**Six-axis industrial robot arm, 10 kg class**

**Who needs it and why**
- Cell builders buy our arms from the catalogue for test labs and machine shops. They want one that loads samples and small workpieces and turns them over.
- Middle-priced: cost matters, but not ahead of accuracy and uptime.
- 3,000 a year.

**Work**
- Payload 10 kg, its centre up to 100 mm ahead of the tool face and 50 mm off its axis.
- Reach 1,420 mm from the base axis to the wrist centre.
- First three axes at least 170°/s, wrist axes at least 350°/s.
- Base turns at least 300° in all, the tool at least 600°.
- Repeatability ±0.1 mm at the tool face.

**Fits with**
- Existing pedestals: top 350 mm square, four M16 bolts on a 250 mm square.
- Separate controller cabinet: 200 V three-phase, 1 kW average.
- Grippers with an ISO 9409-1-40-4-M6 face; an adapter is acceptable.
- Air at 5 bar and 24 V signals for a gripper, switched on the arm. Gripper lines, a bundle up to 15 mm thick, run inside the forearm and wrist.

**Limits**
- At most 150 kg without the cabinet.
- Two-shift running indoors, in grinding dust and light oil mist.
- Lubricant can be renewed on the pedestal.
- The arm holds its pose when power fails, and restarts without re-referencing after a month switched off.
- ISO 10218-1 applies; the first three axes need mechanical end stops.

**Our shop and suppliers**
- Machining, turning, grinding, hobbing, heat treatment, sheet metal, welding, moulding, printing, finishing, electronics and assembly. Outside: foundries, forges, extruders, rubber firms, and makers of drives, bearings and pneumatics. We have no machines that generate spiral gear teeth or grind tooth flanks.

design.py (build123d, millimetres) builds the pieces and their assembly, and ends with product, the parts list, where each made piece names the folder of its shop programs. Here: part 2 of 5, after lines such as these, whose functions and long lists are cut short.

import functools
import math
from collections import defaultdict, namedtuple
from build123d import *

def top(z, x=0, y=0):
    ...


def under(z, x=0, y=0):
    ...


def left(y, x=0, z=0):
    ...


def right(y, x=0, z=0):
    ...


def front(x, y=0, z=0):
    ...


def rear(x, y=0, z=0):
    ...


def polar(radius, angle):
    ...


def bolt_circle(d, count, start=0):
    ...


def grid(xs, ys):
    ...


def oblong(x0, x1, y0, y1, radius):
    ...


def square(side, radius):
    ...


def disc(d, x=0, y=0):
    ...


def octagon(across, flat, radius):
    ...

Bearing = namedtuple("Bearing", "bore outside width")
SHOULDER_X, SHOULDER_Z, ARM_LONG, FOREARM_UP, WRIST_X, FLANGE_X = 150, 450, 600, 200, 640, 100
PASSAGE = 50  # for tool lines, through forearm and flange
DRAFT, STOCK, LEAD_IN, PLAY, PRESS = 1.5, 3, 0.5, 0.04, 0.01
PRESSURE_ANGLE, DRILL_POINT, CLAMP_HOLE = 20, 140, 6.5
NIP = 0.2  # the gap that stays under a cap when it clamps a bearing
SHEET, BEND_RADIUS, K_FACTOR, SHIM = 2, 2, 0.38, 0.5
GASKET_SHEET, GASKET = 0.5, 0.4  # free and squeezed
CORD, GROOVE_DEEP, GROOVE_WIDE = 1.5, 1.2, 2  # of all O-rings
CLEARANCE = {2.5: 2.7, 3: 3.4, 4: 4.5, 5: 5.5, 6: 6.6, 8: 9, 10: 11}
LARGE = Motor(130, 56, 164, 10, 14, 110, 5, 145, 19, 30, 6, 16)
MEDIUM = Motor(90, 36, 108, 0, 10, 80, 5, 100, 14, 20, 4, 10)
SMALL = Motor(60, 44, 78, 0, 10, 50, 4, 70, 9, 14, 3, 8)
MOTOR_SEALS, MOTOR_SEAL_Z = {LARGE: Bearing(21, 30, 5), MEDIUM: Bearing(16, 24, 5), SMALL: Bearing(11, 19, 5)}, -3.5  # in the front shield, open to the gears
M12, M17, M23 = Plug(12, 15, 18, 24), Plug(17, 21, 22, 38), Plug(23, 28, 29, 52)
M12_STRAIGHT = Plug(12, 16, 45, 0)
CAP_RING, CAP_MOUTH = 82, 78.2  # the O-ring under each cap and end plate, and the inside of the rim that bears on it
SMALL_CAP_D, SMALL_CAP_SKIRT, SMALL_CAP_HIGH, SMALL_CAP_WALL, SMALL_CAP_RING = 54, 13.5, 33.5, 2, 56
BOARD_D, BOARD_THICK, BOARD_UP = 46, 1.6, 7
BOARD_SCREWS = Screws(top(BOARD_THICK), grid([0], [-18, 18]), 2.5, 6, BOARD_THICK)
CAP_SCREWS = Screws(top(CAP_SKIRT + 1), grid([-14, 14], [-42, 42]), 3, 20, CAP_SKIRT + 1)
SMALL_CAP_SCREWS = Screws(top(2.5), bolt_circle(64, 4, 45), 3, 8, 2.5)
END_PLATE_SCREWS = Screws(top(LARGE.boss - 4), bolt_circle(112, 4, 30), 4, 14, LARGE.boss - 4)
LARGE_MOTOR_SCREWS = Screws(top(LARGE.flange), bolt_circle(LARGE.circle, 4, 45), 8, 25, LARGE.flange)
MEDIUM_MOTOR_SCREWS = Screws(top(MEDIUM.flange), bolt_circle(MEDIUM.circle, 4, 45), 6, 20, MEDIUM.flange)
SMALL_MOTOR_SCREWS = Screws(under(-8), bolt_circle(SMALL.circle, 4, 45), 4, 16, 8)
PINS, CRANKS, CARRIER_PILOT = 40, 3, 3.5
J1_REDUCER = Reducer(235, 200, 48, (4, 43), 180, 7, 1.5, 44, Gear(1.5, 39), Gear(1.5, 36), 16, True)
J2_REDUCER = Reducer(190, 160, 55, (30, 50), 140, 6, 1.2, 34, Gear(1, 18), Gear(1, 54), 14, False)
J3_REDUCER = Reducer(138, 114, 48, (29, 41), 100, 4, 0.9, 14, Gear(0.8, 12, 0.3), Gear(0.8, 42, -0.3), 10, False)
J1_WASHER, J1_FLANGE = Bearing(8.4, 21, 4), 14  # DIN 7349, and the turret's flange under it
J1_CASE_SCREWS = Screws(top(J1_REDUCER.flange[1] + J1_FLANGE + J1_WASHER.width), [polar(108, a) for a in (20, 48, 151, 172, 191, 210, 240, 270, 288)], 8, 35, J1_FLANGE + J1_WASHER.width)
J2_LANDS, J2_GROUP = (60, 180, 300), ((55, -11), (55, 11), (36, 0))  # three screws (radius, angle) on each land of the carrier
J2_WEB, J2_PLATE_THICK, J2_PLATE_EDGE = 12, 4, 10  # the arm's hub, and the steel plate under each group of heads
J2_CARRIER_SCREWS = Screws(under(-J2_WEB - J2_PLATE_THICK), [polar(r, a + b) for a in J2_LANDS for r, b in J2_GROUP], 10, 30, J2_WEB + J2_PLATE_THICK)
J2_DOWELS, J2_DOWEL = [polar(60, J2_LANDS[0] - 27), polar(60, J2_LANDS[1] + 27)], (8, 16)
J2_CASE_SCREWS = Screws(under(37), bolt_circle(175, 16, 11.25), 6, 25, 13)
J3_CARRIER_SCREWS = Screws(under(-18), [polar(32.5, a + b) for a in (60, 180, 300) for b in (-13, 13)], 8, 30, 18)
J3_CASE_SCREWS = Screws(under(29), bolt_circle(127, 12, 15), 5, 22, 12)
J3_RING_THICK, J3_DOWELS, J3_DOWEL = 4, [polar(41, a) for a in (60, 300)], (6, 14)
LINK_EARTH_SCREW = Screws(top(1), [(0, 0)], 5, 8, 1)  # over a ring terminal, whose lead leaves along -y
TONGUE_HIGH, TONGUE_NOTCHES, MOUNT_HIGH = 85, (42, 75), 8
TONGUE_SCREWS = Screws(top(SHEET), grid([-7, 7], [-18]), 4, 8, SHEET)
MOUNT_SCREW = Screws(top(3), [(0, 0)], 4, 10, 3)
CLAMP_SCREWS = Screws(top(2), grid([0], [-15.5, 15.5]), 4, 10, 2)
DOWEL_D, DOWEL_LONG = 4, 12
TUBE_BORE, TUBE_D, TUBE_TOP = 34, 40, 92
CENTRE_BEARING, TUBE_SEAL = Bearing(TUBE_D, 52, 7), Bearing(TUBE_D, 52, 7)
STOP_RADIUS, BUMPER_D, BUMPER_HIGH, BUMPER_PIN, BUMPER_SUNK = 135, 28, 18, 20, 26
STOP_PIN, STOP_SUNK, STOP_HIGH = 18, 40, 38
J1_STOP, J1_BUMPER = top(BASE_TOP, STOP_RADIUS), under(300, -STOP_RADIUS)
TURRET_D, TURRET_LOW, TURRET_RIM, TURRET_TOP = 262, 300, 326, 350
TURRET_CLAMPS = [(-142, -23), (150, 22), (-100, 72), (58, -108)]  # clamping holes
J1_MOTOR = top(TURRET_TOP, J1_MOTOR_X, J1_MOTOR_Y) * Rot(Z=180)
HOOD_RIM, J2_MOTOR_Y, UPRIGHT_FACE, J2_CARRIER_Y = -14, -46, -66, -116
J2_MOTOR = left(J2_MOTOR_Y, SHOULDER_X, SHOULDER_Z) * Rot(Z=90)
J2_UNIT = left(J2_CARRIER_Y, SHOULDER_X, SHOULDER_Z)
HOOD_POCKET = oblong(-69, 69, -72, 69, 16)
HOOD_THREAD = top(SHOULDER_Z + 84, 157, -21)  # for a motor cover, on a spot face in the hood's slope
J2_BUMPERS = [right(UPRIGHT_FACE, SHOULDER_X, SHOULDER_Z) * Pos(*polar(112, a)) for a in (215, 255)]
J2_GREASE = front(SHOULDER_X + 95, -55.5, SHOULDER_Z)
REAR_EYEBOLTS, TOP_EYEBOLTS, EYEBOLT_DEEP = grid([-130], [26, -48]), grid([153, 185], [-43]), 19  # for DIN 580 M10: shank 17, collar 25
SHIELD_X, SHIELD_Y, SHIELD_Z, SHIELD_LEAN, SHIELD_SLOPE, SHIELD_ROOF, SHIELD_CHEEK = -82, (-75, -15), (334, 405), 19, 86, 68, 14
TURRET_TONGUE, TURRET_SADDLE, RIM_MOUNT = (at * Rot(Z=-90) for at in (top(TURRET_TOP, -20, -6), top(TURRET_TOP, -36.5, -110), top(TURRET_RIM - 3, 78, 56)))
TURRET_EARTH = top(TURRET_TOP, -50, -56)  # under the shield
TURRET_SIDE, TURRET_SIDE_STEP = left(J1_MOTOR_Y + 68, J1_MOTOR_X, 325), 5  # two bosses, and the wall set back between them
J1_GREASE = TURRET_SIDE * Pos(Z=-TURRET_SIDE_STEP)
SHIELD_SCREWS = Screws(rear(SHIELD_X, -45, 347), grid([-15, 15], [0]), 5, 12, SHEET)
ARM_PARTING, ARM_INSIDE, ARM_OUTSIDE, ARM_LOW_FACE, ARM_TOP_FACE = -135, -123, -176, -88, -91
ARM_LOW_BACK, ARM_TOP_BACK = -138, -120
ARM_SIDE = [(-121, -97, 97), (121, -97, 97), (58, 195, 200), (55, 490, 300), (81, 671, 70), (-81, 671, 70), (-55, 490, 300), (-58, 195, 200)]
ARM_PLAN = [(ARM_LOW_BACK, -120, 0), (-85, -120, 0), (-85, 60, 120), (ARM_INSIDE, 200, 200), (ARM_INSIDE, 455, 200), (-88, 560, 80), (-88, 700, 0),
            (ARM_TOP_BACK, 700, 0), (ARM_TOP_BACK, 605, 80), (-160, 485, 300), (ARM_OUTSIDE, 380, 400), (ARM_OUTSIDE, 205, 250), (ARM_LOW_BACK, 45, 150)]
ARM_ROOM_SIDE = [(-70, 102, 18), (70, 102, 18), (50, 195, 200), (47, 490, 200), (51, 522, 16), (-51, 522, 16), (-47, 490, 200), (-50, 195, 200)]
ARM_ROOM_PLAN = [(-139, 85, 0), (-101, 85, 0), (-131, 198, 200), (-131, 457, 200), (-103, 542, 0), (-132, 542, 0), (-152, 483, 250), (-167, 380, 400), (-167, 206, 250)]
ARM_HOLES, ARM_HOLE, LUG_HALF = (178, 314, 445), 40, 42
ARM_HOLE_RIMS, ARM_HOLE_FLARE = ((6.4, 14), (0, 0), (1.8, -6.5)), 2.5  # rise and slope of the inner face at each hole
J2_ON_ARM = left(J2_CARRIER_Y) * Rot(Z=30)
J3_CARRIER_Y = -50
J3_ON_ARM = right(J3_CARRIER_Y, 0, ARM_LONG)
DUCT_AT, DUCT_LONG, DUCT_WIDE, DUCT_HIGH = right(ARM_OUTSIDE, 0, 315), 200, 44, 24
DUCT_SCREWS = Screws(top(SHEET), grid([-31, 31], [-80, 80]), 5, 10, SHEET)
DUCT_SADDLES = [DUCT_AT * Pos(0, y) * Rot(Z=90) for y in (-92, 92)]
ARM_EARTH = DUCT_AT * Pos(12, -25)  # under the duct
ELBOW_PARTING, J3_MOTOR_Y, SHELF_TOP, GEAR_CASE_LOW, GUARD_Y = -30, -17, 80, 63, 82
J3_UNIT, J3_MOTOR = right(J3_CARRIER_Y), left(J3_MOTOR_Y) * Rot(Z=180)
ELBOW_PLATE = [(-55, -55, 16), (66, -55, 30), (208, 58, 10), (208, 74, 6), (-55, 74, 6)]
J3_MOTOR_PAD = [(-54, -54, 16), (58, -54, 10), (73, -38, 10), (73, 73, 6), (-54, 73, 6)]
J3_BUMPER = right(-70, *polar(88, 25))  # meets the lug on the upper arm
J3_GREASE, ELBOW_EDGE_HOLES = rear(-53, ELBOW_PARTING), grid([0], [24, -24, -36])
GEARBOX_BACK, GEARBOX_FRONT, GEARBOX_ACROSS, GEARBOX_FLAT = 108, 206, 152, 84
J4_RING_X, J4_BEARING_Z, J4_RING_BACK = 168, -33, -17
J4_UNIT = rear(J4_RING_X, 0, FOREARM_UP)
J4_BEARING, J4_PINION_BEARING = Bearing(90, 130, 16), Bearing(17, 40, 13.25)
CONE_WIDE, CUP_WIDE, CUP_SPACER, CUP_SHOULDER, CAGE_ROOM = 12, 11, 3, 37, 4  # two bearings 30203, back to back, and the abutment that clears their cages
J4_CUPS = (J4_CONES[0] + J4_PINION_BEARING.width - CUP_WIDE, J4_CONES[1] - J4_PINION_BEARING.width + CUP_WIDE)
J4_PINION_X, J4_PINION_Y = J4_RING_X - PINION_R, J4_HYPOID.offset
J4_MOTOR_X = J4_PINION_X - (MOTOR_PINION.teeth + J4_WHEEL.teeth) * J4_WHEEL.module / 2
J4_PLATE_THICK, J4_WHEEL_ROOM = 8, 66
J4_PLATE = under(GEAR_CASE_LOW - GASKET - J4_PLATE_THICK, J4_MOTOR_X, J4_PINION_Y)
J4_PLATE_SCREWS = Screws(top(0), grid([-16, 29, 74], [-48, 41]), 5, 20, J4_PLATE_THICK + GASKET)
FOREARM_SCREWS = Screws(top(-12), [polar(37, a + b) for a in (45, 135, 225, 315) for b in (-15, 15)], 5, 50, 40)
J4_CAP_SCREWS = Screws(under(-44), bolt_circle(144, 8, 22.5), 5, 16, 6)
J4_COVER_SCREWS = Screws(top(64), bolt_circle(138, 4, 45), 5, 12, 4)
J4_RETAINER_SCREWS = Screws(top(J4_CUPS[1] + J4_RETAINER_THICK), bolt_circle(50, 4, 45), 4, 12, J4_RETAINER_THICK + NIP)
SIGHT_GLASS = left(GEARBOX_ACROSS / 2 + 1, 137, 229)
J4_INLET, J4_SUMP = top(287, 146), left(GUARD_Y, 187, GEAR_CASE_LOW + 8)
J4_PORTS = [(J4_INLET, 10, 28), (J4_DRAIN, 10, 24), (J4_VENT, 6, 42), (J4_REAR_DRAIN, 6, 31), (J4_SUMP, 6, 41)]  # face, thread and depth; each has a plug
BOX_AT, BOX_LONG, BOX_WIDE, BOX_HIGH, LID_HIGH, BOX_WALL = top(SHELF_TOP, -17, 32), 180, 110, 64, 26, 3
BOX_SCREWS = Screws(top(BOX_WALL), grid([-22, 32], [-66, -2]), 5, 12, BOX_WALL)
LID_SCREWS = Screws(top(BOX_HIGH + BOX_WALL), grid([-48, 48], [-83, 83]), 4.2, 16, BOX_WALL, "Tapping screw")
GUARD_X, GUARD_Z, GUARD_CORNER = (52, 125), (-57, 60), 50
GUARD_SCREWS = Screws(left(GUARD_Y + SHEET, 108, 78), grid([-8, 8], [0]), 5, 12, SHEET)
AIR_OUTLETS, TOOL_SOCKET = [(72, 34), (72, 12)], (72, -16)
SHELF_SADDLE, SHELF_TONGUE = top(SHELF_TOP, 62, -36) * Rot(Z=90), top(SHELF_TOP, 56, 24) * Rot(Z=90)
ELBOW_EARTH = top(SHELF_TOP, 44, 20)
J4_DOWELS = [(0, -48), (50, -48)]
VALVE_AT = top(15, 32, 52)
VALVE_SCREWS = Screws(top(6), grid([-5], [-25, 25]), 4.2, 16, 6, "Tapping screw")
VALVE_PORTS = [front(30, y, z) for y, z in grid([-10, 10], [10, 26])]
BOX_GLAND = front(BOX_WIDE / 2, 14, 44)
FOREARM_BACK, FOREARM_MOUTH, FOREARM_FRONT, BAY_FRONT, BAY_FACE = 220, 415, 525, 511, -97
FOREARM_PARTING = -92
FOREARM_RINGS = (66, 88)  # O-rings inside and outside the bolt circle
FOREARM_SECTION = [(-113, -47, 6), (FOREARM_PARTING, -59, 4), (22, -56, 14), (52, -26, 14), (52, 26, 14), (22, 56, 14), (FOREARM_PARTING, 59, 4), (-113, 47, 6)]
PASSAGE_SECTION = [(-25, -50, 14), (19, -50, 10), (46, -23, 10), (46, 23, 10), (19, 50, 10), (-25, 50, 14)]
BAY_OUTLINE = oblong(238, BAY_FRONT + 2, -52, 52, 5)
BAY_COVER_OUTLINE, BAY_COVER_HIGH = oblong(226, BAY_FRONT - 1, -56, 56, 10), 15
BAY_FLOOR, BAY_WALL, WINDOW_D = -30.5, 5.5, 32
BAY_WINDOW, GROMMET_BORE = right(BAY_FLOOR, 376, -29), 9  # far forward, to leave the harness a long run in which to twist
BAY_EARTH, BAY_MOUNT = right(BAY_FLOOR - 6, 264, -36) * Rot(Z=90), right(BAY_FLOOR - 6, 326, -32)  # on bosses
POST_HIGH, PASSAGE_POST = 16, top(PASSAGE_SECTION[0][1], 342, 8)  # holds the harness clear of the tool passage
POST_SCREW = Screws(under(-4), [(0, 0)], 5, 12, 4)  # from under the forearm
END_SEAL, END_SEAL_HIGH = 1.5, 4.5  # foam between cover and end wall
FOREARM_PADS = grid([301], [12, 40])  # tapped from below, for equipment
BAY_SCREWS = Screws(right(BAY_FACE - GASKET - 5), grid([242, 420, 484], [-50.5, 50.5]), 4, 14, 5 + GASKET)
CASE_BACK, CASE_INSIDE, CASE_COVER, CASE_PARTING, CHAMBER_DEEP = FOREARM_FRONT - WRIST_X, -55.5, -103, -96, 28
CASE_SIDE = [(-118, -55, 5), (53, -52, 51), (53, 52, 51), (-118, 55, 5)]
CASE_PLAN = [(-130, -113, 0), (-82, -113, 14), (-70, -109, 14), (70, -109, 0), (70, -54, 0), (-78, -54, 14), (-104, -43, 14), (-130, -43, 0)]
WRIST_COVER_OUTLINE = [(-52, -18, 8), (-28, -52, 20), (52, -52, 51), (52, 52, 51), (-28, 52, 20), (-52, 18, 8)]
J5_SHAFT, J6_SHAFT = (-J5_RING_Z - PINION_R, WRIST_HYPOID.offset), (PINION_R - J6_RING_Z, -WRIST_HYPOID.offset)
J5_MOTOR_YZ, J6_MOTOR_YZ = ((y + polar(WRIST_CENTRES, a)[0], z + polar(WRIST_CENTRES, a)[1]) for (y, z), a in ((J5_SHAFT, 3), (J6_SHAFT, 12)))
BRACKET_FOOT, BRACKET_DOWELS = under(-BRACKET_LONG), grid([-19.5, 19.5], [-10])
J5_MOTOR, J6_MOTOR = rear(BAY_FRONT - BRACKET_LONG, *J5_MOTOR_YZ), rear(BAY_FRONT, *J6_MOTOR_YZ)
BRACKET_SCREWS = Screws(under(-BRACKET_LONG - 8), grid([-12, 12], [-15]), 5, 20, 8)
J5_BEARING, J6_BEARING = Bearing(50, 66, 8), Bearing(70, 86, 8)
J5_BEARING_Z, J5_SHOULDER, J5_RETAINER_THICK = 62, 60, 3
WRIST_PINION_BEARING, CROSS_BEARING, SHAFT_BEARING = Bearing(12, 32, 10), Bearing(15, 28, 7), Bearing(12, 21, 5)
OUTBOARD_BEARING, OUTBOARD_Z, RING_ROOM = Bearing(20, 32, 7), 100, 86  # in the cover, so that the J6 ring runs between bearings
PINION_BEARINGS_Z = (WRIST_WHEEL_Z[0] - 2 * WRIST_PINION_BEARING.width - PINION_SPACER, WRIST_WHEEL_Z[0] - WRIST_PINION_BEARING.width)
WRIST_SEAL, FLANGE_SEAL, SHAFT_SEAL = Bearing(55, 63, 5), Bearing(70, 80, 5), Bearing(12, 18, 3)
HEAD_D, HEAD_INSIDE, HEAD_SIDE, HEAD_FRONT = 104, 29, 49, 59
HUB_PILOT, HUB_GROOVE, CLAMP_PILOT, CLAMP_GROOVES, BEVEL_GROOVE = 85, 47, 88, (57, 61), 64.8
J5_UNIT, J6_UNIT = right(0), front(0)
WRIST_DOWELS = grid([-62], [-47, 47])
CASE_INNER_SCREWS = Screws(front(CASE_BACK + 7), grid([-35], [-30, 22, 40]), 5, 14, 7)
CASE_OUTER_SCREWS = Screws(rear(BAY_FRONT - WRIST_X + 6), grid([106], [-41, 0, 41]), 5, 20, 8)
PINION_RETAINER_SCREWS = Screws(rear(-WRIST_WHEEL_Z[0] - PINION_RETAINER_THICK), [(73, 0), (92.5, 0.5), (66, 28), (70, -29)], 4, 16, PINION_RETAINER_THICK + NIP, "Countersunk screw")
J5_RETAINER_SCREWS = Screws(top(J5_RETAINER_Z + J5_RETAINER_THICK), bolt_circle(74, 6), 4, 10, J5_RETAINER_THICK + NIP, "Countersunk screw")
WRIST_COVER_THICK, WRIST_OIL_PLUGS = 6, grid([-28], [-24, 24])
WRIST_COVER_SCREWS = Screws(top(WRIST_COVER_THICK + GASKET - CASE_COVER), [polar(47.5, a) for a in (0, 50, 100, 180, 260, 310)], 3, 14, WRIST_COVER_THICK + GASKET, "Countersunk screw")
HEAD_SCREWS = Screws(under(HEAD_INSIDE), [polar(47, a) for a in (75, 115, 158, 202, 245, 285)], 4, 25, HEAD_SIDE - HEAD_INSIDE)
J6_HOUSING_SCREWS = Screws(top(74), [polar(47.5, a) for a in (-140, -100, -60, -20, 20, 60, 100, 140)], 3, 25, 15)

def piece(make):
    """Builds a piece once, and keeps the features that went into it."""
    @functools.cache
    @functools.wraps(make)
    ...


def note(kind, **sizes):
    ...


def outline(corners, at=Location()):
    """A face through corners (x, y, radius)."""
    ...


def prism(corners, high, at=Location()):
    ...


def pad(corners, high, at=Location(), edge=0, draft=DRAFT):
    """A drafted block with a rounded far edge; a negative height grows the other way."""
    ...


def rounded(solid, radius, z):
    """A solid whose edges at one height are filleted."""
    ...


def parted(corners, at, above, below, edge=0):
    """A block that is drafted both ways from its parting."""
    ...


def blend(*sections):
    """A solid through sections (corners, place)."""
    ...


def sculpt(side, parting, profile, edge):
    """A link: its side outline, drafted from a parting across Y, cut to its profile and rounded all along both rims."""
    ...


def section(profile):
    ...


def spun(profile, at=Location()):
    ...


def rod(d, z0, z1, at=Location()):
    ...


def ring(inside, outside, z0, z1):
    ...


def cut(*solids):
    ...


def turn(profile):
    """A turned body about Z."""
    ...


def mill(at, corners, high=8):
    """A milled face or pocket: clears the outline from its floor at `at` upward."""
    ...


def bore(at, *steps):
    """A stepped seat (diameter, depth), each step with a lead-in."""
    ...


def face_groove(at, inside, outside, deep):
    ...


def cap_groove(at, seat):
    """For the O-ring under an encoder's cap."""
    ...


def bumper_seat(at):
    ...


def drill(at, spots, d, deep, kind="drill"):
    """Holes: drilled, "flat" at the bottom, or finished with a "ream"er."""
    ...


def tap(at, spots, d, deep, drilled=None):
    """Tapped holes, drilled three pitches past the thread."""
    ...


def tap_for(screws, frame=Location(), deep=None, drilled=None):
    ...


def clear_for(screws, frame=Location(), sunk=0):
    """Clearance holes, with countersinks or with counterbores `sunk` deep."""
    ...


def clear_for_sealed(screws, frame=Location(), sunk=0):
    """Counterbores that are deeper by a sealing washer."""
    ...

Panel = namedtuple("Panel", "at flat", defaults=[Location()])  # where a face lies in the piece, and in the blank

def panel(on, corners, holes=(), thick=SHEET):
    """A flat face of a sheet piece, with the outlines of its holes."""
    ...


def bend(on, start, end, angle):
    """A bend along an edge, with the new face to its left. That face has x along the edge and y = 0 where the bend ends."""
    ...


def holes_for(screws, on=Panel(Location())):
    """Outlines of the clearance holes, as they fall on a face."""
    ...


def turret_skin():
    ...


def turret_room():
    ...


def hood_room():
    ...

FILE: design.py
@piece
def make_turret():
    with BuildPart() as turret:
        add(turret_skin())
        cut(turret_room(), hood_room())
        mill(under(TURRET_LOW), oblong(-175, 230, -180, 160, 10), 10)
        bore(under(TURRET_LOW), (J1_REDUCER.body, 5.5))
        bore(under(340), (TUBE_SEAL.outside, TUBE_SEAL.width + 1), (TUBE_D + 4, 18))
        bumper_seat(J1_BUMPER)
        mill(top(TURRET_TOP), [(-108, 12, 10), (-56, 12, 0), (-56, -82, 0), (-68, -82, 10), (-68, -135, 10), (-8, -135, 10), (-8, -40, 0), (26, -40, 10), (26, 4, 0), (84, 4, 10), (84, 180, 10), (-108, 180, 10)], 10)
        bore(J1_MOTOR, (LARGE.spigot, LARGE.spigot_high + 0.5))
        tap_for(LARGE_MOTOR_SCREWS, J1_MOTOR)
        drill(under(TURRET_LOW), [(x, -y) for x, y in TURRET_CLAMPS], CLAMP_HOLE, 32)
        drill(under(TURRET_LOW), [(x, -y) for x, y in J1_CASE_SCREWS.spots], CLEARANCE[8], J1_FLANGE + 0.3)
        drill(top(TURRET_LOW + J1_FLANGE + 45), J1_CASE_SCREWS.spots, J1_WASHER.outside + 1, 45, "flat")
        tap_for(TONGUE_SCREWS, TURRET_TONGUE, drilled=8.4)
        drill(RIM_MOUNT * Pos(Z=4), [(0, 0)], 26, 4, "flat")
        tap_for(MOUNT_SCREW, RIM_MOUNT)
        tap_for(CLAMP_SCREWS, TURRET_SADDLE)
        tap_for(LINK_EARTH_SCREW, TURRET_EARTH)
        drill(top(332), REAR_EYEBOLTS, 28, 3, "flat")
        tap(top(329), REAR_EYEBOLTS, 10, EYEBOLT_DEEP)
        face = right(UPRIGHT_FACE, SHOULDER_X, SHOULDER_Z)
        mill(face, oblong(-115, 125, -123.5, 125, 10), 10)  # stops short of the dome over the J1 gear room
        bore(face, (J2_REDUCER.body, 5.5))
        tap_for(J2_CASE_SCREWS, J2_UNIT, drilled=15.5)
        for at in J2_BUMPERS:
            bumper_seat(at)
        mill(J2_MOTOR * Rot(Z=90), HOOD_POCKET, 36)
        bore(J2_MOTOR, (LARGE.spigot, LARGE.spigot_high + 0.5))
        tap_for(LARGE_MOTOR_SCREWS, J2_MOTOR, drilled=16)
        mill(top(SHOULDER_Z + 101), oblong(115, 215, -80, -15, 10))
        tap(top(SHOULDER_Z + 101), TOP_EYEBOLTS, 10, EYEBOLT_DEEP)
        drill(HOOD_THREAD * Pos(Z=5), [(0, 0)], 9, 5, "flat")
        tap(HOOD_THREAD, [(0, 0)], 5, 8)
        drill(J2_GREASE * Pos(Z=3), [(0, 0)], 11, 3, "flat")  # grease inlet
        tap(J2_GREASE, [(0, 0)], 6, 8, 48)
        mill(SHIELD_SCREWS.seat * Pos(Z=-SHEET), oblong(-56, 60, -15, 35, 10), 7)
        tap_for(SHIELD_SCREWS)
        mill(TURRET_SIDE, oblong(-90, 90, -45, 45, 10), 4)
        tap(TURRET_SIDE, [(-52, 8), (52, 8)], 8, 12)
        mill(J1_GREASE, oblong(-36, 36, -15, 45, 6), TURRET_SIDE_STEP)
        tap(J1_GREASE, [(0, 0)], 10, 12, 39)  # grease inlet
    return turret.part


@piece
def make_cable_shield():
    (y0, y1), (z0, z1) = SHIELD_Y, SHIELD_Z
    wide = y1 - y0
    with BuildPart() as shield:
        back = Panel(front(SHIELD_X))
        panel(back, [(y0, z0, 3), (y1, z0, 3), (y1, z1, 0), (y0, z1, 0)], holes_for(SHIELD_SCREWS, back))
        slope = panel(bend(back, (y0, z1), (y1, z1), SHIELD_LEAN), oblong(0, wide, 0, SHIELD_SLOPE, 0))
        roof = panel(bend(slope, (0, SHIELD_SLOPE), (wide, SHIELD_SLOPE), 90 - SHIELD_LEAN), [(0, 0, 0), (wide, 0, 0), (wide, SHIELD_ROOF, 4), (0, SHIELD_ROOF, 0)])
        panel(bend(roof, (0, 4), (0, SHIELD_ROOF), 90), [(0, 0, 0), (SHIELD_ROOF - 4, 0, 0), (SHIELD_ROOF - 4, 66, 4), (-22, 66, 4)])
        for face, edge, low, high in ((back, y1, z0 + 27, z1 - 4), (slope, wide, 4, SHIELD_SLOPE - 8)):  # folded cheeks toward the motor
            panel(bend(face, (edge, high), (edge, low), 90), [(0, 0, 0), (high - low, 0, 0), (high - low, SHIELD_CHEEK, 3), (0, SHIELD_CHEEK, 3)])
    return shield.part


@piece
def make_cable_bracket():
    """A foot and a notched tongue, to whose face y = 0 a bundle is tied."""
    start = SHEET + BEND_RADIUS
    side = [(14, 0, 0), (14, 10, 2), (8, 20, 2)]
    for z in TONGUE_NOTCHES:
        side += [(x, z - start + dz, 1) for x, dz in ((8, -3.5), (5, -3.5), (5, 3.5), (8, 3.5))]
    side.append((8, TONGUE_HIGH - start, 3))
    with BuildPart() as bracket:
        foot = panel(Panel(top(0)), [(-14, -26, 3), (14, -26, 3), (14, -start, 0), (-14, -start, 0)], holes_for(TONGUE_SCREWS))
        panel(bend(foot, (-14, -start), (14, -start), 90), [(14 + x, y, r) for x, y, r in side] + [(14 - x, y, r) for x, y, r in side[::-1]])
    return bracket.part


@piece
def make_stop_pin():
    """It bends to take up a crash of J1, and is then drawn by its thread and renewed."""
    d = STOP_PIN + 3 * PRESS
    with BuildPart() as pin:
        turn([(0, -STOP_SUNK), (d, -STOP_SUNK, 1), (d, STOP_HIGH, 1), (0, STOP_HIGH)])
        tap(top(STOP_HIGH), [(0, 0)], 6, 10)
    return pin.part


@piece
def make_bumper():
    """A rubber sleeve, stretched over its pin."""
    with BuildPart() as bumper:
        revolve(section([(BUMPER_PIN - 0.5, 0), (BUMPER_D, 0), (BUMPER_D - 0.6, BUMPER_HIGH), (BUMPER_PIN - 0.1, BUMPER_HIGH)]), Axis.Z)
    return bumper.part


@piece
def make_bumper_pin():
    """Pressed deep into its link, with a lip over the sleeve and a thread to draw it."""
    d, end = BUMPER_PIN + 5 * PRESS, BUMPER_HIGH + 2
    with BuildPart() as pin:
        turn([(0, -BUMPER_SUNK), (d, -BUMPER_SUNK, 1), (d, BUMPER_HIGH), (BUMPER_PIN + 2, BUMPER_HIGH), (BUMPER_PIN + 2, end, 0.3), (0, end)])
        tap(top(end), [(0, 0)], 8, 10)
    return pin.part


# ======== Upper arm ========
def stop_lug(inner, outer, half, side):
    """A curved lug beside a hub, with parallel ends."""
    def rim(radius, sense):
        return [(sense * x, side * math.sqrt(radius ** 2 - x ** 2), r) for x, r in ((half, 5), (half / 3, 60), (-half / 3, 60), (-half, 5))]
    return rim(outer, 1) + rim(inner, -1)


@functools.cache
def arm_skin():
    with BuildPart() as skin:
        add(sculpt(ARM_SIDE, ARM_PARTING, prism(ARM_PLAN, 300, front(-150)), 11))
        add(pad(disc(186), -38, right(ARM_LOW_FACE - 34)))
        add(pad(disc(138), -21, right(ARM_TOP_FACE - 17, 0, ARM_LONG)))
        add(pad(stop_lug(100, 126, LUG_HALF + 2, 1), -32, right(-104), edge=3))
        add(pad(stop_lug(74, 90, 33, -1), -36, right(-112, 0, ARM_LONG), edge=3))  # J3 stop
        add(pad(oblong(-40, 40, -102, 102, 10), 10, DUCT_AT * Pos(Z=-7)))  # seat of the cable duct
    return skin.part


@functools.cache
def arm_room():
    mouth = ARM_HOLE + 2 * ARM_HOLE_FLARE + 2
    with BuildPart() as room:
        add(sculpt(ARM_ROOM_SIDE, ARM_OUTSIDE + 8, prism(ARM_ROOM_PLAN, 300, front(-150)), 6))
        for z, (rise, slope) in zip(ARM_HOLES, ARM_HOLE_RIMS):
            add(pad(disc(ARM_HOLE + 1), -65, right(ARM_PARTING - 5, 0, z)))
            add(spun([(0, -ARM_HOLE_FLARE - 2), (ARM_HOLE - 4, -ARM_HOLE_FLARE - 2), (mouth, 1), (mouth, 4), (0, 4)], left(ARM_INSIDE + rise, 0, z) * Rot(X=slope)))
    return room.part


@functools.cache
def arm_pockets():
    """The open hollows of both hubs."""
    return [pad(disc(156), 32, right(ARM_LOW_FACE + 10), edge=4), pad(disc(104), 28, right(ARM_TOP_FACE + 10, 0, ARM_LONG), edge=6),
            pad(disc(134), -48, right(-180), edge=2)]


def group_outline(edge):
    """A rounded triangle that runs at a distance `edge` round one group of the J2 carrier's screws."""
    points, corners = [Vector(polar(*screw)) for screw in J2_GROUP], []
    for k, p in enumerate(points):
        a, b = ((p - points[k - n]).normalized() for n in (1, 2))
        corner = p + (a + b) * (edge / a.cross(b).length)
        corners.append((corner.X, corner.Y, edge))
    return corners


@piece
def make_upper_arm():
    with BuildPart() as arm:
        add(arm_skin())
        cut(arm_room(), *arm_pockets())
        mill(left(ARM_LOW_FACE) * Rot(Z=180), [(-125, -125, 10), (125, -125, 10), (125, 88, 10), (44, 88, 10), (20, 97, 40), (-20, 97, 40), (-44, 88, 10), (-125, 88, 10)], 6)
        for side in (1, -1):  # stop faces
            mill(left(ARM_LOW_FACE), oblong(*sorted((side * LUG_HALF, side * (LUG_HALF + 24))), -135, -75, 10), 17)
        bore(left(ARM_LOW_FACE), (J2_REDUCER.body + 3, ARM_LOW_FACE - J2_CARRIER_Y - CARRIER_PILOT), (carrier_d(J2_REDUCER), ARM_LOW_FACE - J2_CARRIER_Y))
        drill(J2_ON_ARM, [(0, 0)], 20, 6, "flat")
        for land in J2_LANDS:
            mill(J2_ON_ARM * under(-J2_WEB) * Rot(Z=land), group_outline(J2_PLATE_EDGE + 0.5), 6)
        clear_for(J2_CARRIER_SCREWS._replace(seat=under(-J2_WEB), grip=J2_WEB), J2_ON_ARM)
        drill(J2_ON_ARM, J2_DOWELS, J2_DOWEL[0], J2_DOWEL[1] / 2, "ream")
        tap(right(ARM_LOW_BACK + 6), [(0, 0)], 10, 14)  # grease outlet
        mill(left(ARM_TOP_FACE, 0, ARM_LONG) * Rot(Z=180), [(-95, -64, 10), (-34, -64, 10), (-14, -72, 30), (14, -72, 30), (34, -64, 10), (95, -64, 10), (95, 95, 10), (-95, 95, 10)], 6)
        bore(left(ARM_TOP_FACE, 0, ARM_LONG), (J3_REDUCER.body, 8))
        tap_for(J3_CASE_SCREWS, J3_ON_ARM)
        tap(right(ARM_TOP_BACK, 0, ARM_LONG + 30), [(0, 0)], 10, 15)  # grease outlet
        tap(rear(-83, -118, 84), [(0, 0)], 8, 14)  # for a cable clamp
        mill(DUCT_AT, oblong(-60, 60, -125, 125, 10), 9)
        tap_for(DUCT_SCREWS, DUCT_AT, 13)
        tap_for(LINK_EARTH_SCREW, ARM_EARTH, 13)
        for at in DUCT_SADDLES:
            tap_for(CLAMP_SCREWS, at, 17)
    return arm.part


@piece
def make_cable_duct():
    half, long, wall = DUCT_WIDE / 2 - SHEET - BEND_RADIUS, DUCT_LONG / 2, DUCT_HIGH - 2 * (SHEET + BEND_RADIUS)
    with BuildPart() as duct:
        crown = panel(Panel(under(DUCT_HIGH)), oblong(-half, half, -long, long, 0), [oblong(x - 1.5, x + 1.5, y - 4, y + 4, 1.5) for x, y in grid([-7, 7], [0])])
        for side in (1, -1):
            flank = panel(bend(crown, (side * half, side * long), (side * half, -side * long), 90), oblong(0, DUCT_LONG, 0, wall, 0))
            foot = bend(flank, (0, wall), (DUCT_LONG, wall), -90)
            screws = DUCT_SCREWS._replace(spots=[s for s in DUCT_SCREWS.spots if s[0] * side > 0])
            panel(foot, [(0, 0, 0), (DUCT_LONG, 0, 0), (DUCT_LONG, 15, 4), (0, 15, 4)], holes_for(screws, foot))
    return duct.part


# ======== Elbow housing ========
@functools.cache
def elbow_skin():
    parting, a, f = right(ELBOW_PARTING), GEARBOX_ACROSS / 2, GEARBOX_FLAT / 2

    def gearbox(y, half):
        lean = abs(y - ELBOW_PARTING) * math.tan(math.radians(DRAFT))
        return oblong(GEARBOX_BACK - 5 + lean, GEARBOX_FRONT + 5 - lean, FOREARM_UP - half, FOREARM_UP + half, 3), right(y)

    with BuildPart() as skin:
        add(parted(ELBOW_PLATE, parting, 26, 4, edge=3))
        add(pad(J3_MOTOR_PAD, -15, parting, edge=3))
        add(pad(disc(40), 20, J3_BUMPER * Pos(Z=STOCK - 20), edge=2))
        add(parted(oblong(-53, 112, 64, SHELF_TOP + 4, 5), parting, 22, 72, edge=2))  # shelf for equipment
        add(parted(oblong(86, 213, GEAR_CASE_LOW - 5, 108, 9), parting, 23, 114, edge=5))  # spur gear case
        add(parted(oblong(118, 204, 96, 150, 9), parting, 21, 88, edge=5))  # waist round the pinion
        for x in (135, 150):  # ribs on the waist
            add(pad(oblong(x - 3.5, x + 3.5, 100, 162, 2), -22, right(50), edge=1.2))
        add(blend(gearbox(-a, f), gearbox(-f, a + 1.7), gearbox(ELBOW_PARTING, a + 2), gearbox(f, a), gearbox(a, f)))
        add(parted(oblong(112, 180, 260, 290, 5), parting, 6, 64, edge=2))  # top pad
        add(pad(disc(30), -42, right(f - 4, SIGHT_GLASS.position.X, SIGHT_GLASS.position.Z), edge=1))
    return skin.part


@functools.cache
def elbow_room():
    with BuildPart() as room:
        add(spun([(0, -60), (122, -60), (122, 46, 6), (94, 46), (94, 80), (0, 80)], J4_UNIT))
        add(pad(disc(J4_WHEEL_ROOM - 3, J4_PINION_X, J4_PINION_Y), 52, top(40), edge=3))
        add(pad(oblong(J4_MOTOR_X - 14, J4_PINION_X, J4_PINION_Y - 14, J4_PINION_Y + 14, 12), 51, top(40), edge=3))
        add(rod(28, 80, 175, Pos(J4_PINION_X, J4_PINION_Y)))
    return room.part


def elbow_pockets():
    return [pad([(98, 68, 8), (202, 68, 8), (202, 98, 6), (194, 106, 6), (194, 126, 8), (128, 126, 8), (128, 98, 8), (98, 98, 8)], -29, right(-60), edge=4)]


@piece
def make_elbow_housing():
    with BuildPart() as housing:
        add(elbow_skin())
        cut(elbow_room(), *elbow_pockets())
        mill(right(J3_CARRIER_Y - CARRIER_PILOT), [(-80, -80, 10), (64, -80, 10), (64, 8, 10), (48, 40, 0), (48, 100, 10), (-80, 100, 10)], 5)
        mill(J3_BUMPER, square(64, 10), 4)
        bumper_seat(J3_BUMPER)
        bore(right(J3_CARRIER_Y - CARRIER_PILOT), (carrier_d(J3_REDUCER), CARRIER_PILOT))
        mill(left(J3_MOTOR_Y), oblong(-80, 50, -50, 80, 10), 4)
        ring_seat = J3_CARRIER_SCREWS.grip - J3_RING_THICK
        bore(J3_MOTOR, (MEDIUM.spigot, J3_MOTOR_Y - J3_CARRIER_Y - ring_seat), (32, 34))
        tap_for(MEDIUM_MOTOR_SCREWS, J3_MOTOR)
        clear_for(J3_CARRIER_SCREWS._replace(seat=under(-ring_seat), grip=ring_seat), J3_UNIT)
        drill(J3_UNIT, J3_DOWELS, J3_DOWEL[0], J3_DOWEL[1] / 2, "ream")
        drill(J3_GREASE * Pos(Z=3), [(0, 0)], 16, 3, "flat")  # grease inlet
        tap(J3_GREASE, [(0, 0)], 10, 10, 15)
        tap(J3_GREASE * Pos(Z=2), ELBOW_EDGE_HOLES, 5, 8)  # for cable clamps
        mill(top(SHELF_TOP), oblong(-75, 84, -75, 65, 10), 6)
        tap_for(CLAMP_SCREWS, SHELF_SADDLE)
        tap_for(TONGUE_SCREWS, SHELF_TONGUE)
        tap_for(LINK_EARTH_SCREW, ELBOW_EARTH)
        tap_for(BOX_SCREWS, BOX_AT)
        mill(top(287), oblong(95, 200, -55, 55, 10), 7)
        tap(top(287), grid([126, 166], [-20, 20]), 6, 10)
        mill(front(GEARBOX_FRONT, 0, FOREARM_UP), oblong(-100, 100, -80, 100, 10))
        bore(front(GEARBOX_FRONT, 0, FOREARM_UP), (J4_BEARING.outside + PLAY, J4_BEARING.width + 5))
        tap_for(J4_CAP_SCREWS, J4_UNIT)
        mill(rear(GEARBOX_BACK, 0, FOREARM_UP), oblong(-100, 100, -80, 100, 10))
        bore(rear(GEARBOX_BACK, 0, FOREARM_UP), (100, 15))
        tap_for(J4_COVER_SCREWS, J4_UNIT)
        mill(under(GEAR_CASE_LOW), oblong(78.5, 235, -108, 24.5, 10), 7)
        along_pinion = under(FOREARM_UP, J4_PINION_X, J4_PINION_Y)
        mill(along_pinion * top(J4_CUPS[1] - NIP), disc(J4_WHEEL_ROOM), 36)
        seat = J4_CUPS[1] - J4_CUPS[0] - NIP
        mill(along_pinion * top(J4_CUPS[0] - CAGE_ROOM), disc(CUP_SHOULDER), seat + CAGE_ROOM)
        bore(along_pinion * top(J4_CUPS[1] - NIP), (J4_PINION_BEARING.outside - PRESS, seat))
        tap_for(J4_RETAINER_SCREWS, along_pinion)
        tap_for(J4_PLATE_SCREWS, J4_PLATE)
        drill(J4_PLATE * Pos(Z=-J4_PLATE_THICK - GASKET), J4_DOWELS, DOWEL_D, DOWEL_LONG / 2, "ream")
        mill(SIGHT_GLASS, square(44, 10), 5)
        tap(SIGHT_GLASS, [(0, 0)], 16, 12, 32)
        for at, d, deep in J4_PORTS:
            if at is not J4_INLET:  # a spot face for the plug's sealing ring
                drill(at * Pos(Z=3), [(0, 0)], d + 5, 3, "flat")
            tap(at, [(0, 0)], d, d + 2, deep)
        mill(left(GUARD_Y), oblong(66, 134, -92, -40, 10), 4)
        tap_for(GUARD_SCREWS)
    return housing.part


@piece
def make_motor_guard():
    (x0, x1), (z0, z1) = GUARD_X, GUARD_Z
    high = z1 - z0 - 14
    with BuildPart() as guard:
        side = Panel(right(GUARD_Y + SHEET))
        sockets = [disc(10.4, *spot) for spot in AIR_OUTLETS] + [disc(12.4, *TOOL_SOCKET)]
        panel(side, [(x0, z0, 0), (x1, z0, 0), (x1, z1 + 28, 4), (90, z1 + 28, 4), (84, z1, 4), (x0, z1, 4)], holes_for(GUARD_SCREWS, side) + sockets)
        corner = panel(bend(side, (x1, z0 + 3 + high), (x1, z0 + 3), 45), oblong(0, high, 0, GUARD_CORNER, 0))
        panel(bend(corner, (0, GUARD_CORNER), (high, GUARD_CORNER), 45), [(0, 0, 0), (high, 0, 0), (high, 30, 4), (0, 30, 4)])
        long = x1 - x0 - 3
        panel(bend(side, (x1 - 3, z0), (x0, z0), 90), [(0, 0, 0), (long, 0, 0), (long, 108, 4), (-18, 108, 4), (-18, 18, 4)])
    return guard.part


def box_half(high, grow):
    """An open shell that is widest at its rim z = 0, with a post in each corner; grow is 1 upward or -1 downward."""
    x, y, w = BOX_WIDE / 2, BOX_LONG / 2, BOX_WALL
    room = pad(oblong(w - x, x - w, w - y, y - w, 2), grow * (high - w), draft=0.6)
    posts = [spun([(0, 0), (10, 0), (11.4, grow * high), (0, grow * high)], Pos(px, py) * Rot(Z=180 * (px < 0))) for px, py in LID_SCREWS.spots]
    room = max(room.cut(*posts).solids(), key=lambda s: s.volume)
    room = room.fillet(0.6 * w, [e for e in room.edges() if e.geom_type != GeomType.LINE and e.bounding_box().size.Z > w])  # between posts and walls
    return pad(oblong(-x, x, -y, y, 4), grow * high, edge=2, draft=0.6) - rounded(room, w / 2, grow * (high - w))


BOX_HOLES = [(VALVE_AT * port, 10.6) for port in VALVE_PORTS] + [(BOX_GLAND, 8)]

@piece
def make_valve_box():
    with BuildPart() as box:
        add(Pos(Z=BOX_HIGH) * box_half(BOX_HIGH, -1))
        with Locations(*LID_SCREWS.spots):
            cut(spun([(0, BOX_HIGH), (3.4, BOX_HIGH), (3.1, BOX_HIGH - 16), (0, BOX_HIGH - 16)]), spun([(0, 0), (7, 0), (6, BOX_HIGH - 19), (0, BOX_HIGH - 19)]))
        with Locations(*BOX_SCREWS.spots):
            cut(rod(CLEARANCE[BOX_SCREWS.d], 0, BOX_WALL))
        with Locations(*[VALVE_AT * Pos(*xy) for xy in VALVE_SCREWS.spots]):
            add(spun([(0, -13), (8.4, -13), (8, 0), (3.4, 0), (3.2, -12), (0, -12)]))
        cut(*[rod(d, -10.8, 1, at) for at, d in BOX_HOLES])
    return box.part


@piece
def make_valve_box_lid():
    with BuildPart() as lid:
        add(box_half(LID_HIGH, 1))
        with Locations(*LID_SCREWS.spots):
            cut(spun([(0, 0), (4.6, 0), (4.6, BOX_WALL), (8.2, BOX_WALL), (8.8, LID_HIGH), (0, LID_HIGH)]))
    return lid.part


# ======== Forearm ========
@functools.cache
def forearm_skin():
    back, ahead = FOREARM_BACK - 6, FOREARM_FRONT + 4
    plan = [(back + 0.5, -120, 0), (ahead - 0.5, -120, 0), (ahead, FOREARM_PARTING, 0), (ahead - 1.5, -28, 3), (FOREARM_MOUTH + 6, -26, 10),
            (FOREARM_MOUTH - 30, 60, 0), (back + 3.5, 60, 0), (back, FOREARM_PARTING, 0)]
    with BuildPart() as skin:
        extrude(outline(FOREARM_SECTION, front(back - 1)), ahead - back + 2, dir=(1, 0, 0))
        extrude(outline(plan), 70, both=True, mode=Mode.INTERSECT)
    return skin.part


@functools.cache
def forearm_room():
    with BuildPart() as room:
        bay = prism(BAY_OUTLINE, 90, right(-30)) & prism([(200, -130, 0), (530, -130, 0), (530, -34, 0), (420, -34, 0), (402, BAY_FLOOR, 0), (200, BAY_FLOOR, 0)], 140, top(-70))
        add(bay)
        cut(prism(oblong(BAY_FRONT - 2, BAY_FRONT + 9, -44, 44, 0), 100, right(-25)))  # seat of the wrist motors
        cut(prism(oblong(BAY_FRONT - 2, BAY_FRONT + 9, -60, 60, 0), 40, right(BAY_FACE + 3)))  # face for the end seal
        for x, z in BAY_SCREWS.spots:
            cut(prism(oblong(x - 6, x + 6, *sorted((z - math.copysign(4, z), z * 1.3)), 4), 100, right(-25)))
        extrude(outline(PASSAGE_SECTION, front(238)), 200, dir=(1, 0, 0))
        add(rod(PASSAGE, FOREARM_BACK - 20, 245, front(0)))
        add(rod(WINDOW_D + 6, -BAY_WALL - 15, -BAY_WALL, BAY_WINDOW))  # a flat for the grommet's lip
        cut(rod(16, -7, 1.5, BAY_EARTH), rod(22, -7, 0, BAY_MOUNT), *[rod(14, 44, 60, under(0, x, -y)) for x, y in FOREARM_PADS])
    return room.part


@piece
def make_forearm():
    wrist = Pos(WRIST_X)
    with BuildPart() as forearm:
        add(forearm_skin())
        cut(forearm_room())
        mill(rear(FOREARM_BACK), oblong(-75, 135, -80, 80, 10))
        bore(rear(FOREARM_BACK), (60, 3.5))
        tap_for(FOREARM_SCREWS, rear(J4_RING_X))
        for seat in FOREARM_RINGS:
            face_groove(rear(FOREARM_BACK), seat - 3.4, seat + 1, GROOVE_DEEP)
        mill(right(BAY_FACE), oblong(195, BAY_FRONT, -80, 80, 10), 20)
        mill(right(-34.5), oblong(BAY_FRONT - 18, BAY_FRONT, -51.8, 51.8, 8), 64)
        mill(right(BAY_FLOOR), oblong(262, 412, 30, J5_MOTOR_YZ[1] + SMALL.side / 2 + 1.2, 8), 67)  # room beside the J5 motor
        tap_for(BAY_SCREWS)
        mill(front(FOREARM_FRONT), oblong(-135, -5, -80, 80, 10))
        bore(front(FOREARM_FRONT, *J6_MOTOR_YZ), (SMALL.spigot, 17))
        bore(front(FOREARM_FRONT, *J5_MOTOR_YZ), (SHAFT_BEARING.outside - PRESS, 6), (18, 17))
        clear_for_sealed(SMALL_MOTOR_SCREWS, J6_MOTOR, sunk=6)
        clear_for_sealed(BRACKET_SCREWS, J5_MOTOR, sunk=6)
        drill(J5_MOTOR * BRACKET_FOOT * Pos(Z=FOREARM_FRONT - BAY_FRONT), BRACKET_DOWELS, DOWEL_D, FOREARM_FRONT - BAY_FRONT + 0.5, "ream")
        tap_for(CASE_INNER_SCREWS, wrist, drilled=10)
        for _, z in CASE_OUTER_SCREWS.spots:
            mill(right(BAY_FACE - END_SEAL_HIGH), oblong(BAY_FRONT - 6, BAY_FRONT + 6, z - 8, z + 8, 3), 16)
        drill(front(FOREARM_FRONT), [(-y, z) for y, z in CASE_OUTER_SCREWS.spots], CLEARANCE[5], 8.3)
        drill(front(FOREARM_FRONT), WRIST_DOWELS, DOWEL_D, DOWEL_LONG / 2, "ream")
        drill(BAY_EARTH * Pos(Z=2), [(0, 0)], 20, 2, "flat")
        tap_for(LINK_EARTH_SCREW, BAY_EARTH, drilled=9.6)
        tap_for(MOUNT_SCREW, BAY_MOUNT, drilled=9.6)
        clear_for(POST_SCREW, PASSAGE_POST, sunk=3)
        mill(BAY_WINDOW * Pos(Z=-BAY_WALL - 1), disc(WINDOW_D), BAY_WALL + 2)
        tap(under(-58), FOREARM_PADS, 6, 9, 11)
    return forearm.part


@functools.cache
def bay_cover_casting():
    x0, x1, half = BAY_COVER_OUTLINE[0][0], BAY_COVER_OUTLINE[1][0], BAY_COVER_OUTLINE[2][1]

    def crown(wall, low):
        rows = ((0, low), (0.4, 4), (4, BAY_COVER_HIGH - 3 - wall * 0.6), (12, BAY_COVER_HIGH - wall))
        sections = [(oblong(x0 + wall + inset, x1 - wall - inset / 4, wall + inset - half, half - wall - inset, 0), top(z)) for inset, z in rows]
        return blend(*[([(x, y, (10 if x < x1 - 20 else 3.5) - wall) for x, y, _ in corners], at) for corners, at in sections])

    with BuildPart() as cover:
        add(crown(0, -0.6))
        posts = [spun([(0, -2), (11, -2), (13, 16), (0, 16)], Pos(*spot)) for spot in BAY_SCREWS.spots]
        cut(crown(3, -1).cut(*posts))
        for x, y in BAY_SCREWS.spots:
            cut(pad(oblong(x - 4.4, x + 4.4, *sorted((y - math.copysign(4.4, y), y * 1.3)), 4.2), -12, top(17), draft=2.5))
    return cover.part


@piece
def make_forearm_cover():
    with BuildPart() as cover:
        add(bay_cover_casting())
        mill(under(0), oblong(200, 535, -80, 80, 10), 2)
        drill(under(0), BAY_SCREWS.spots, CLEARANCE[BAY_SCREWS.d], 6)
    return cover.part


@piece
def make_forearm_gasket():
    """Its two ends butt on the end wall, where the end seal closes the ring."""
    (back, _, corner), (_, half, _) = BAY_COVER_OUTLINE[0], BAY_COVER_OUTLINE[2]
    side = [(back, -half, corner), (BAY_FRONT, -half, 0), (BAY_FRONT, -46, 0), (BAY_OUTLINE[0][0], -46, 8)]
    with BuildPart() as gasket:
        panel(Panel(top(0)), side + [(x, -y, r) for x, y, r in side[::-1]], holes_for(BAY_SCREWS._replace(seat=top(0))), GASKET_SHEET)
    return gasket.part


@piece
def make_forearm_end_seal():
    """Closed-cell foam, stuck to the end wall; the cover squeezes it by a third."""
    half = BAY_COVER_OUTLINE[2][1]
    with BuildPart() as seal:
        panel(Panel(top(0)), oblong(-half, half, GASKET, END_SEAL_HIGH, 0), thick=END_SEAL)
    return seal.part


# ======== Wrist gear case and head ========
@functools.cache
def case_skin():
    with BuildPart() as skin:
        add(sculpt(CASE_SIDE, CASE_PARTING, prism(CASE_PLAN, 140, top(-70)), 3))
        add(pad(oblong(CASE_BACK - 1.9, CASE_BACK + 10, -52, 52, 4), -32, right(-60), edge=2))  # bolting ear
    return skin.part


@functools.cache
def case_pockets():
    return [spun([(0, 50), (52, 50), (53, 73), (78, 73, 2), (81, 115), (0, 115)], J5_UNIT), pad(oblong(58, 95, -30, 30, 12), -35, rear(CASE_BACK - 10), edge=3)]


@piece
def make_wrist_case():
    floor, seat = CASE_BACK + CHAMBER_DEEP + NIP, -CASE_COVER - J5_BEARING_Z
    with BuildPart() as case:
        add(case_skin())
        cut(*case_pockets())
        mill(right(CASE_COVER), [(-53, -18, 10), (-12, -76, 10), (76, -76, 10), (76, 76, 10), (-12, 76, 10), (-53, 18, 10)])
        bore(right(CASE_COVER), (RING_ROOM, seat - J5_BEARING.width + NIP), (J5_BEARING.outside - PRESS, seat), (J5_SHOULDER, seat + 3))
        tap_for(J5_RETAINER_SCREWS, J5_UNIT, drilled=9)
        tap_for(WRIST_COVER_SCREWS, J5_UNIT)
        mill(left(CASE_INSIDE), oblong(-58, 76, -76, 76, 10), 4)
        bore(left(CASE_INSIDE), (WRIST_SEAL.outside, WRIST_SEAL.width))
        mill(rear(CASE_BACK), oblong(5, 135, -78, 78, 10), 7)
        mill(rear(floor), [(55, -28, 6), (74, -39, 10), (96, -39, 12), (106, -28, 12), (106, -12, 8), (100, -5, 0), (100, 5, 0), (105, 12, 8),
                           (105, 28, 12), (94, 40, 12), (72, 40, 10), (54, 29, 6)], CHAMBER_DEEP + NIP)
        for y, z in (J5_SHAFT, J6_SHAFT):
            bore(rear(floor, y, z), (WRIST_PINION_BEARING.outside - PRESS, -floor - PINION_BEARINGS_Z[0]))
            drill(rear(-PINION_BEARINGS_Z[0], y, z), [(0, 0)], 22, 27)
        tap_for(PINION_RETAINER_SCREWS)
        tap_for(CASE_OUTER_SCREWS)
        drill(rear(CASE_BACK), [(-y, z) for y, z in WRIST_DOWELS], DOWEL_D + 0.05, DOWEL_LONG / 2 + 1, "ream")
        mill(left(-41), oblong(CASE_BACK + 7, CASE_BACK + 30, -70, 70, 10), 15)
        drill(rear(CASE_BACK), [(-y, z) for y, z in CASE_INNER_SCREWS.spots], CLEARANCE[5], 8)
    return case.part


@piece
def make_wrist_cover():
    """A spigot centres it in the gear room; the bearing floats in its seat."""
    face, plate = GASKET - CASE_COVER, 10
    outside, inner = face + WRIST_COVER_THICK, under(OUTBOARD_Z)
    with BuildPart() as cover:
        panel(Panel(top(outside - plate)), WRIST_COVER_OUTLINE, thick=plate)
        mill(inner, square(150, 10), 1)
        face_groove(inner, RING_ROOM - 2 * PLAY, 120, face - OUTBOARD_Z)
        face_groove(inner, 42, 81, face - OUTBOARD_Z)
        bore(inner, (OUTBOARD_BEARING.outside + PRESS, OUTBOARD_BEARING.width + 0.4))
        clear_for(WRIST_COVER_SCREWS)
        tap(top(outside), WRIST_OIL_PLUGS, 6, 8)
    return cover.part


@piece
def make_wrist_gasket():
    with BuildPart() as gasket:
        panel(Panel(top(0)), WRIST_COVER_OUTLINE, [disc(RING_ROOM + 0.4)] + holes_for(WRIST_COVER_SCREWS), GASKET_SHEET)
    return gasket.part


@functools.cache
def head_skin():
    r, parting = HEAD_D / 2, -HEAD_SIDE - 2
    with BuildPart() as skin:
        add(pad([(-r - 1, -r - 1, r), (HEAD_FRONT, -r - 1, 5), (HEAD_FRONT, r + 1, 5), (-r - 1, r + 1, r)], HEAD_INSIDE - 2 + parting, right(parting), edge=3))
        collar = prism([(parting, -r - 2, 0), (r + 0.5, -r + 0.5, r - 1), (r + 0.5, r - 0.5, r - 1), (parting, r + 2, 0)], 60, front(15))
        add(collar & pad(oblong(HEAD_INSIDE - 4, HEAD_FRONT + 4, -70, 70, 0), -110, right(parting), draft=1.1))
    return skin.part


@functools.cache
def head_room():
    with BuildPart() as room:
        add(spun([(0, 10), (50, 10), (50, 36), (78, 36), (78, 75), (0, 75)], J6_UNIT))
        add(spun([(0, 36), (77, 36), (79, 65), (0, 65)], J5_UNIT))
    return room.part


@piece
def make_wrist_head():
    with BuildPart() as head:
        add(head_skin())
        cut(head_room())
        mill(right(-HEAD_SIDE), oblong(-75, 85, -76, 76, 10), 7)
        bore(right(-HEAD_SIDE), (HUB_PILOT, 16))
        drill(right(-HEAD_SIDE), [(x, -y) for x, y in HEAD_SCREWS.spots], CLEARANCE[4], 24)
        mill(left(-HEAD_INSIDE), oblong(-76, 22, -76, 76, 10), 4)
        mill(front(HEAD_FRONT), square(152, 10), 6)
        bore(front(HEAD_FRONT), (CLAMP_PILOT, 4), (84, 26), (WRIST_SEAL.outside, 31), (57, 37))
        tap_for(J6_HOUSING_SCREWS, J6_UNIT)
    return head.part


def motor_layout(m):
    """Stator diameter, bearing, and the heights at which stator, brake and rear bearing begin."""
    bearing = Bearing(m.shaft + 2, round(0.36 * m.side), m.flange - 2)
    return m.side - 12, bearing, m.flange + 4, round(0.7 * m.length), m.length - bearing.width - 2


def power_socket(m):
    return top(22, m.side / 2 + 4.5, -13) if m is SMALL else front(m.side / 2 + 14, 0, m.length - 26) if m is LARGE else front(m.side / 2 + 5, 8, 52)


BRAKE_SOCKET = front(LARGE.side / 2 + 5, 0, 48)


def receptacle(at, plug):
    """The threaded collar of a round socket."""
    add(spun(ring(plug.thread - 4, plug.thread, -1, 8), at))
    note("thread", d=plug.thread, z0=0, z1=8, pitch=1, at=at)


@piece
def make_motor_frame(m):
    inside, bearing, _, _, back = motor_layout(m)
    end = m.length + m.boss
    with BuildPart() as frame:
        extrude(outline(octagon(m.side, 0.84 * m.side, 3)), m.flange)
        extrude(outline(octagon(m.side, m.flat, 3)), m.length)
        add([rod(m.spigot - PLAY, -m.spigot_high, 0), rod(56, m.length - 1, end)])
        cut(spun(ring(m.spigot - 2.4, m.spigot + 1, -3, -1)))  # O-ring groove
        for z in (0.28 * m.length, 0.76 * m.length):  # seams between end shields and stator
            cut(prism(square(m.side + 2, 0), 0.8, top(z)) - prism(octagon(m.side - 1, m.flat - 0.5, 3), m.length))
        cut(rod(inside, m.flange + 1, back), rod(bearing.outside, 3, back + bearing.width), rod(bearing.bore + 1, -9, end))
        cut(rod(MOTOR_SEALS[m].outside, -m.spigot_high, MOTOR_SEAL_Z + MOTOR_SEALS[m].width))  # seat of the oil seal
        with Locations(*BOARD_SCREWS.spots):
            add(rod(5, end, end + BOARD_UP))
        tap_for(BOARD_SCREWS, top(end + BOARD_UP))
        if m is SMALL:
            cut(rod(M12_STRAIGHT.d + 1, 0, m.length, power_socket(m)))  # flute for the plug
            add(prism(oblong(-9, 7, -8, 8, 3), -10, power_socket(m)))
            receptacle(power_socket(m), M12)
            cap_groove(top(end), SMALL_CAP_RING)
            tap_for(SMALL_MOTOR_SCREWS, deep=m.flange, drilled=m.flange + 1)
            tap_for(SMALL_CAP_SCREWS, top(end))
        else:
            drill(top(m.flange), bolt_circle(m.circle, 4, 45), 9 if m is LARGE else 6.6, m.flange)
            cap_groove(top(m.length), CAP_RING)
            tap_for(CAP_SCREWS, top(m.length))
        if m is MEDIUM:
            add(prism(square(26, 3), -6, power_socket(m)))
            receptacle(power_socket(m), M17)
        if m is LARGE:
            add([prism(square(38, 4), -15, power_socket(m)), prism(square(24, 3), -6, BRAKE_SOCKET)])
            receptacle(power_socket(m), M23)
            receptacle(BRAKE_SOCKET, M12)
            tap_for(END_PLATE_SCREWS, top(m.length))
    return frame.part


@piece
def make_stator(m):
    inside, _, z0, z1, _ = motor_layout(m)
    with BuildPart() as stator:
        revolve(section(ring(0.84 * inside, inside, z0 + 5, z1 - 8)), Axis.Z)
        with PolarLocations(0, 12):  # wound teeth
            add(prism(oblong(0.28 * inside, 0.43 * inside, -0.065 * inside, 0.065 * inside, 0), z1 - z0 - 3, top(z0)))
    return stator.part
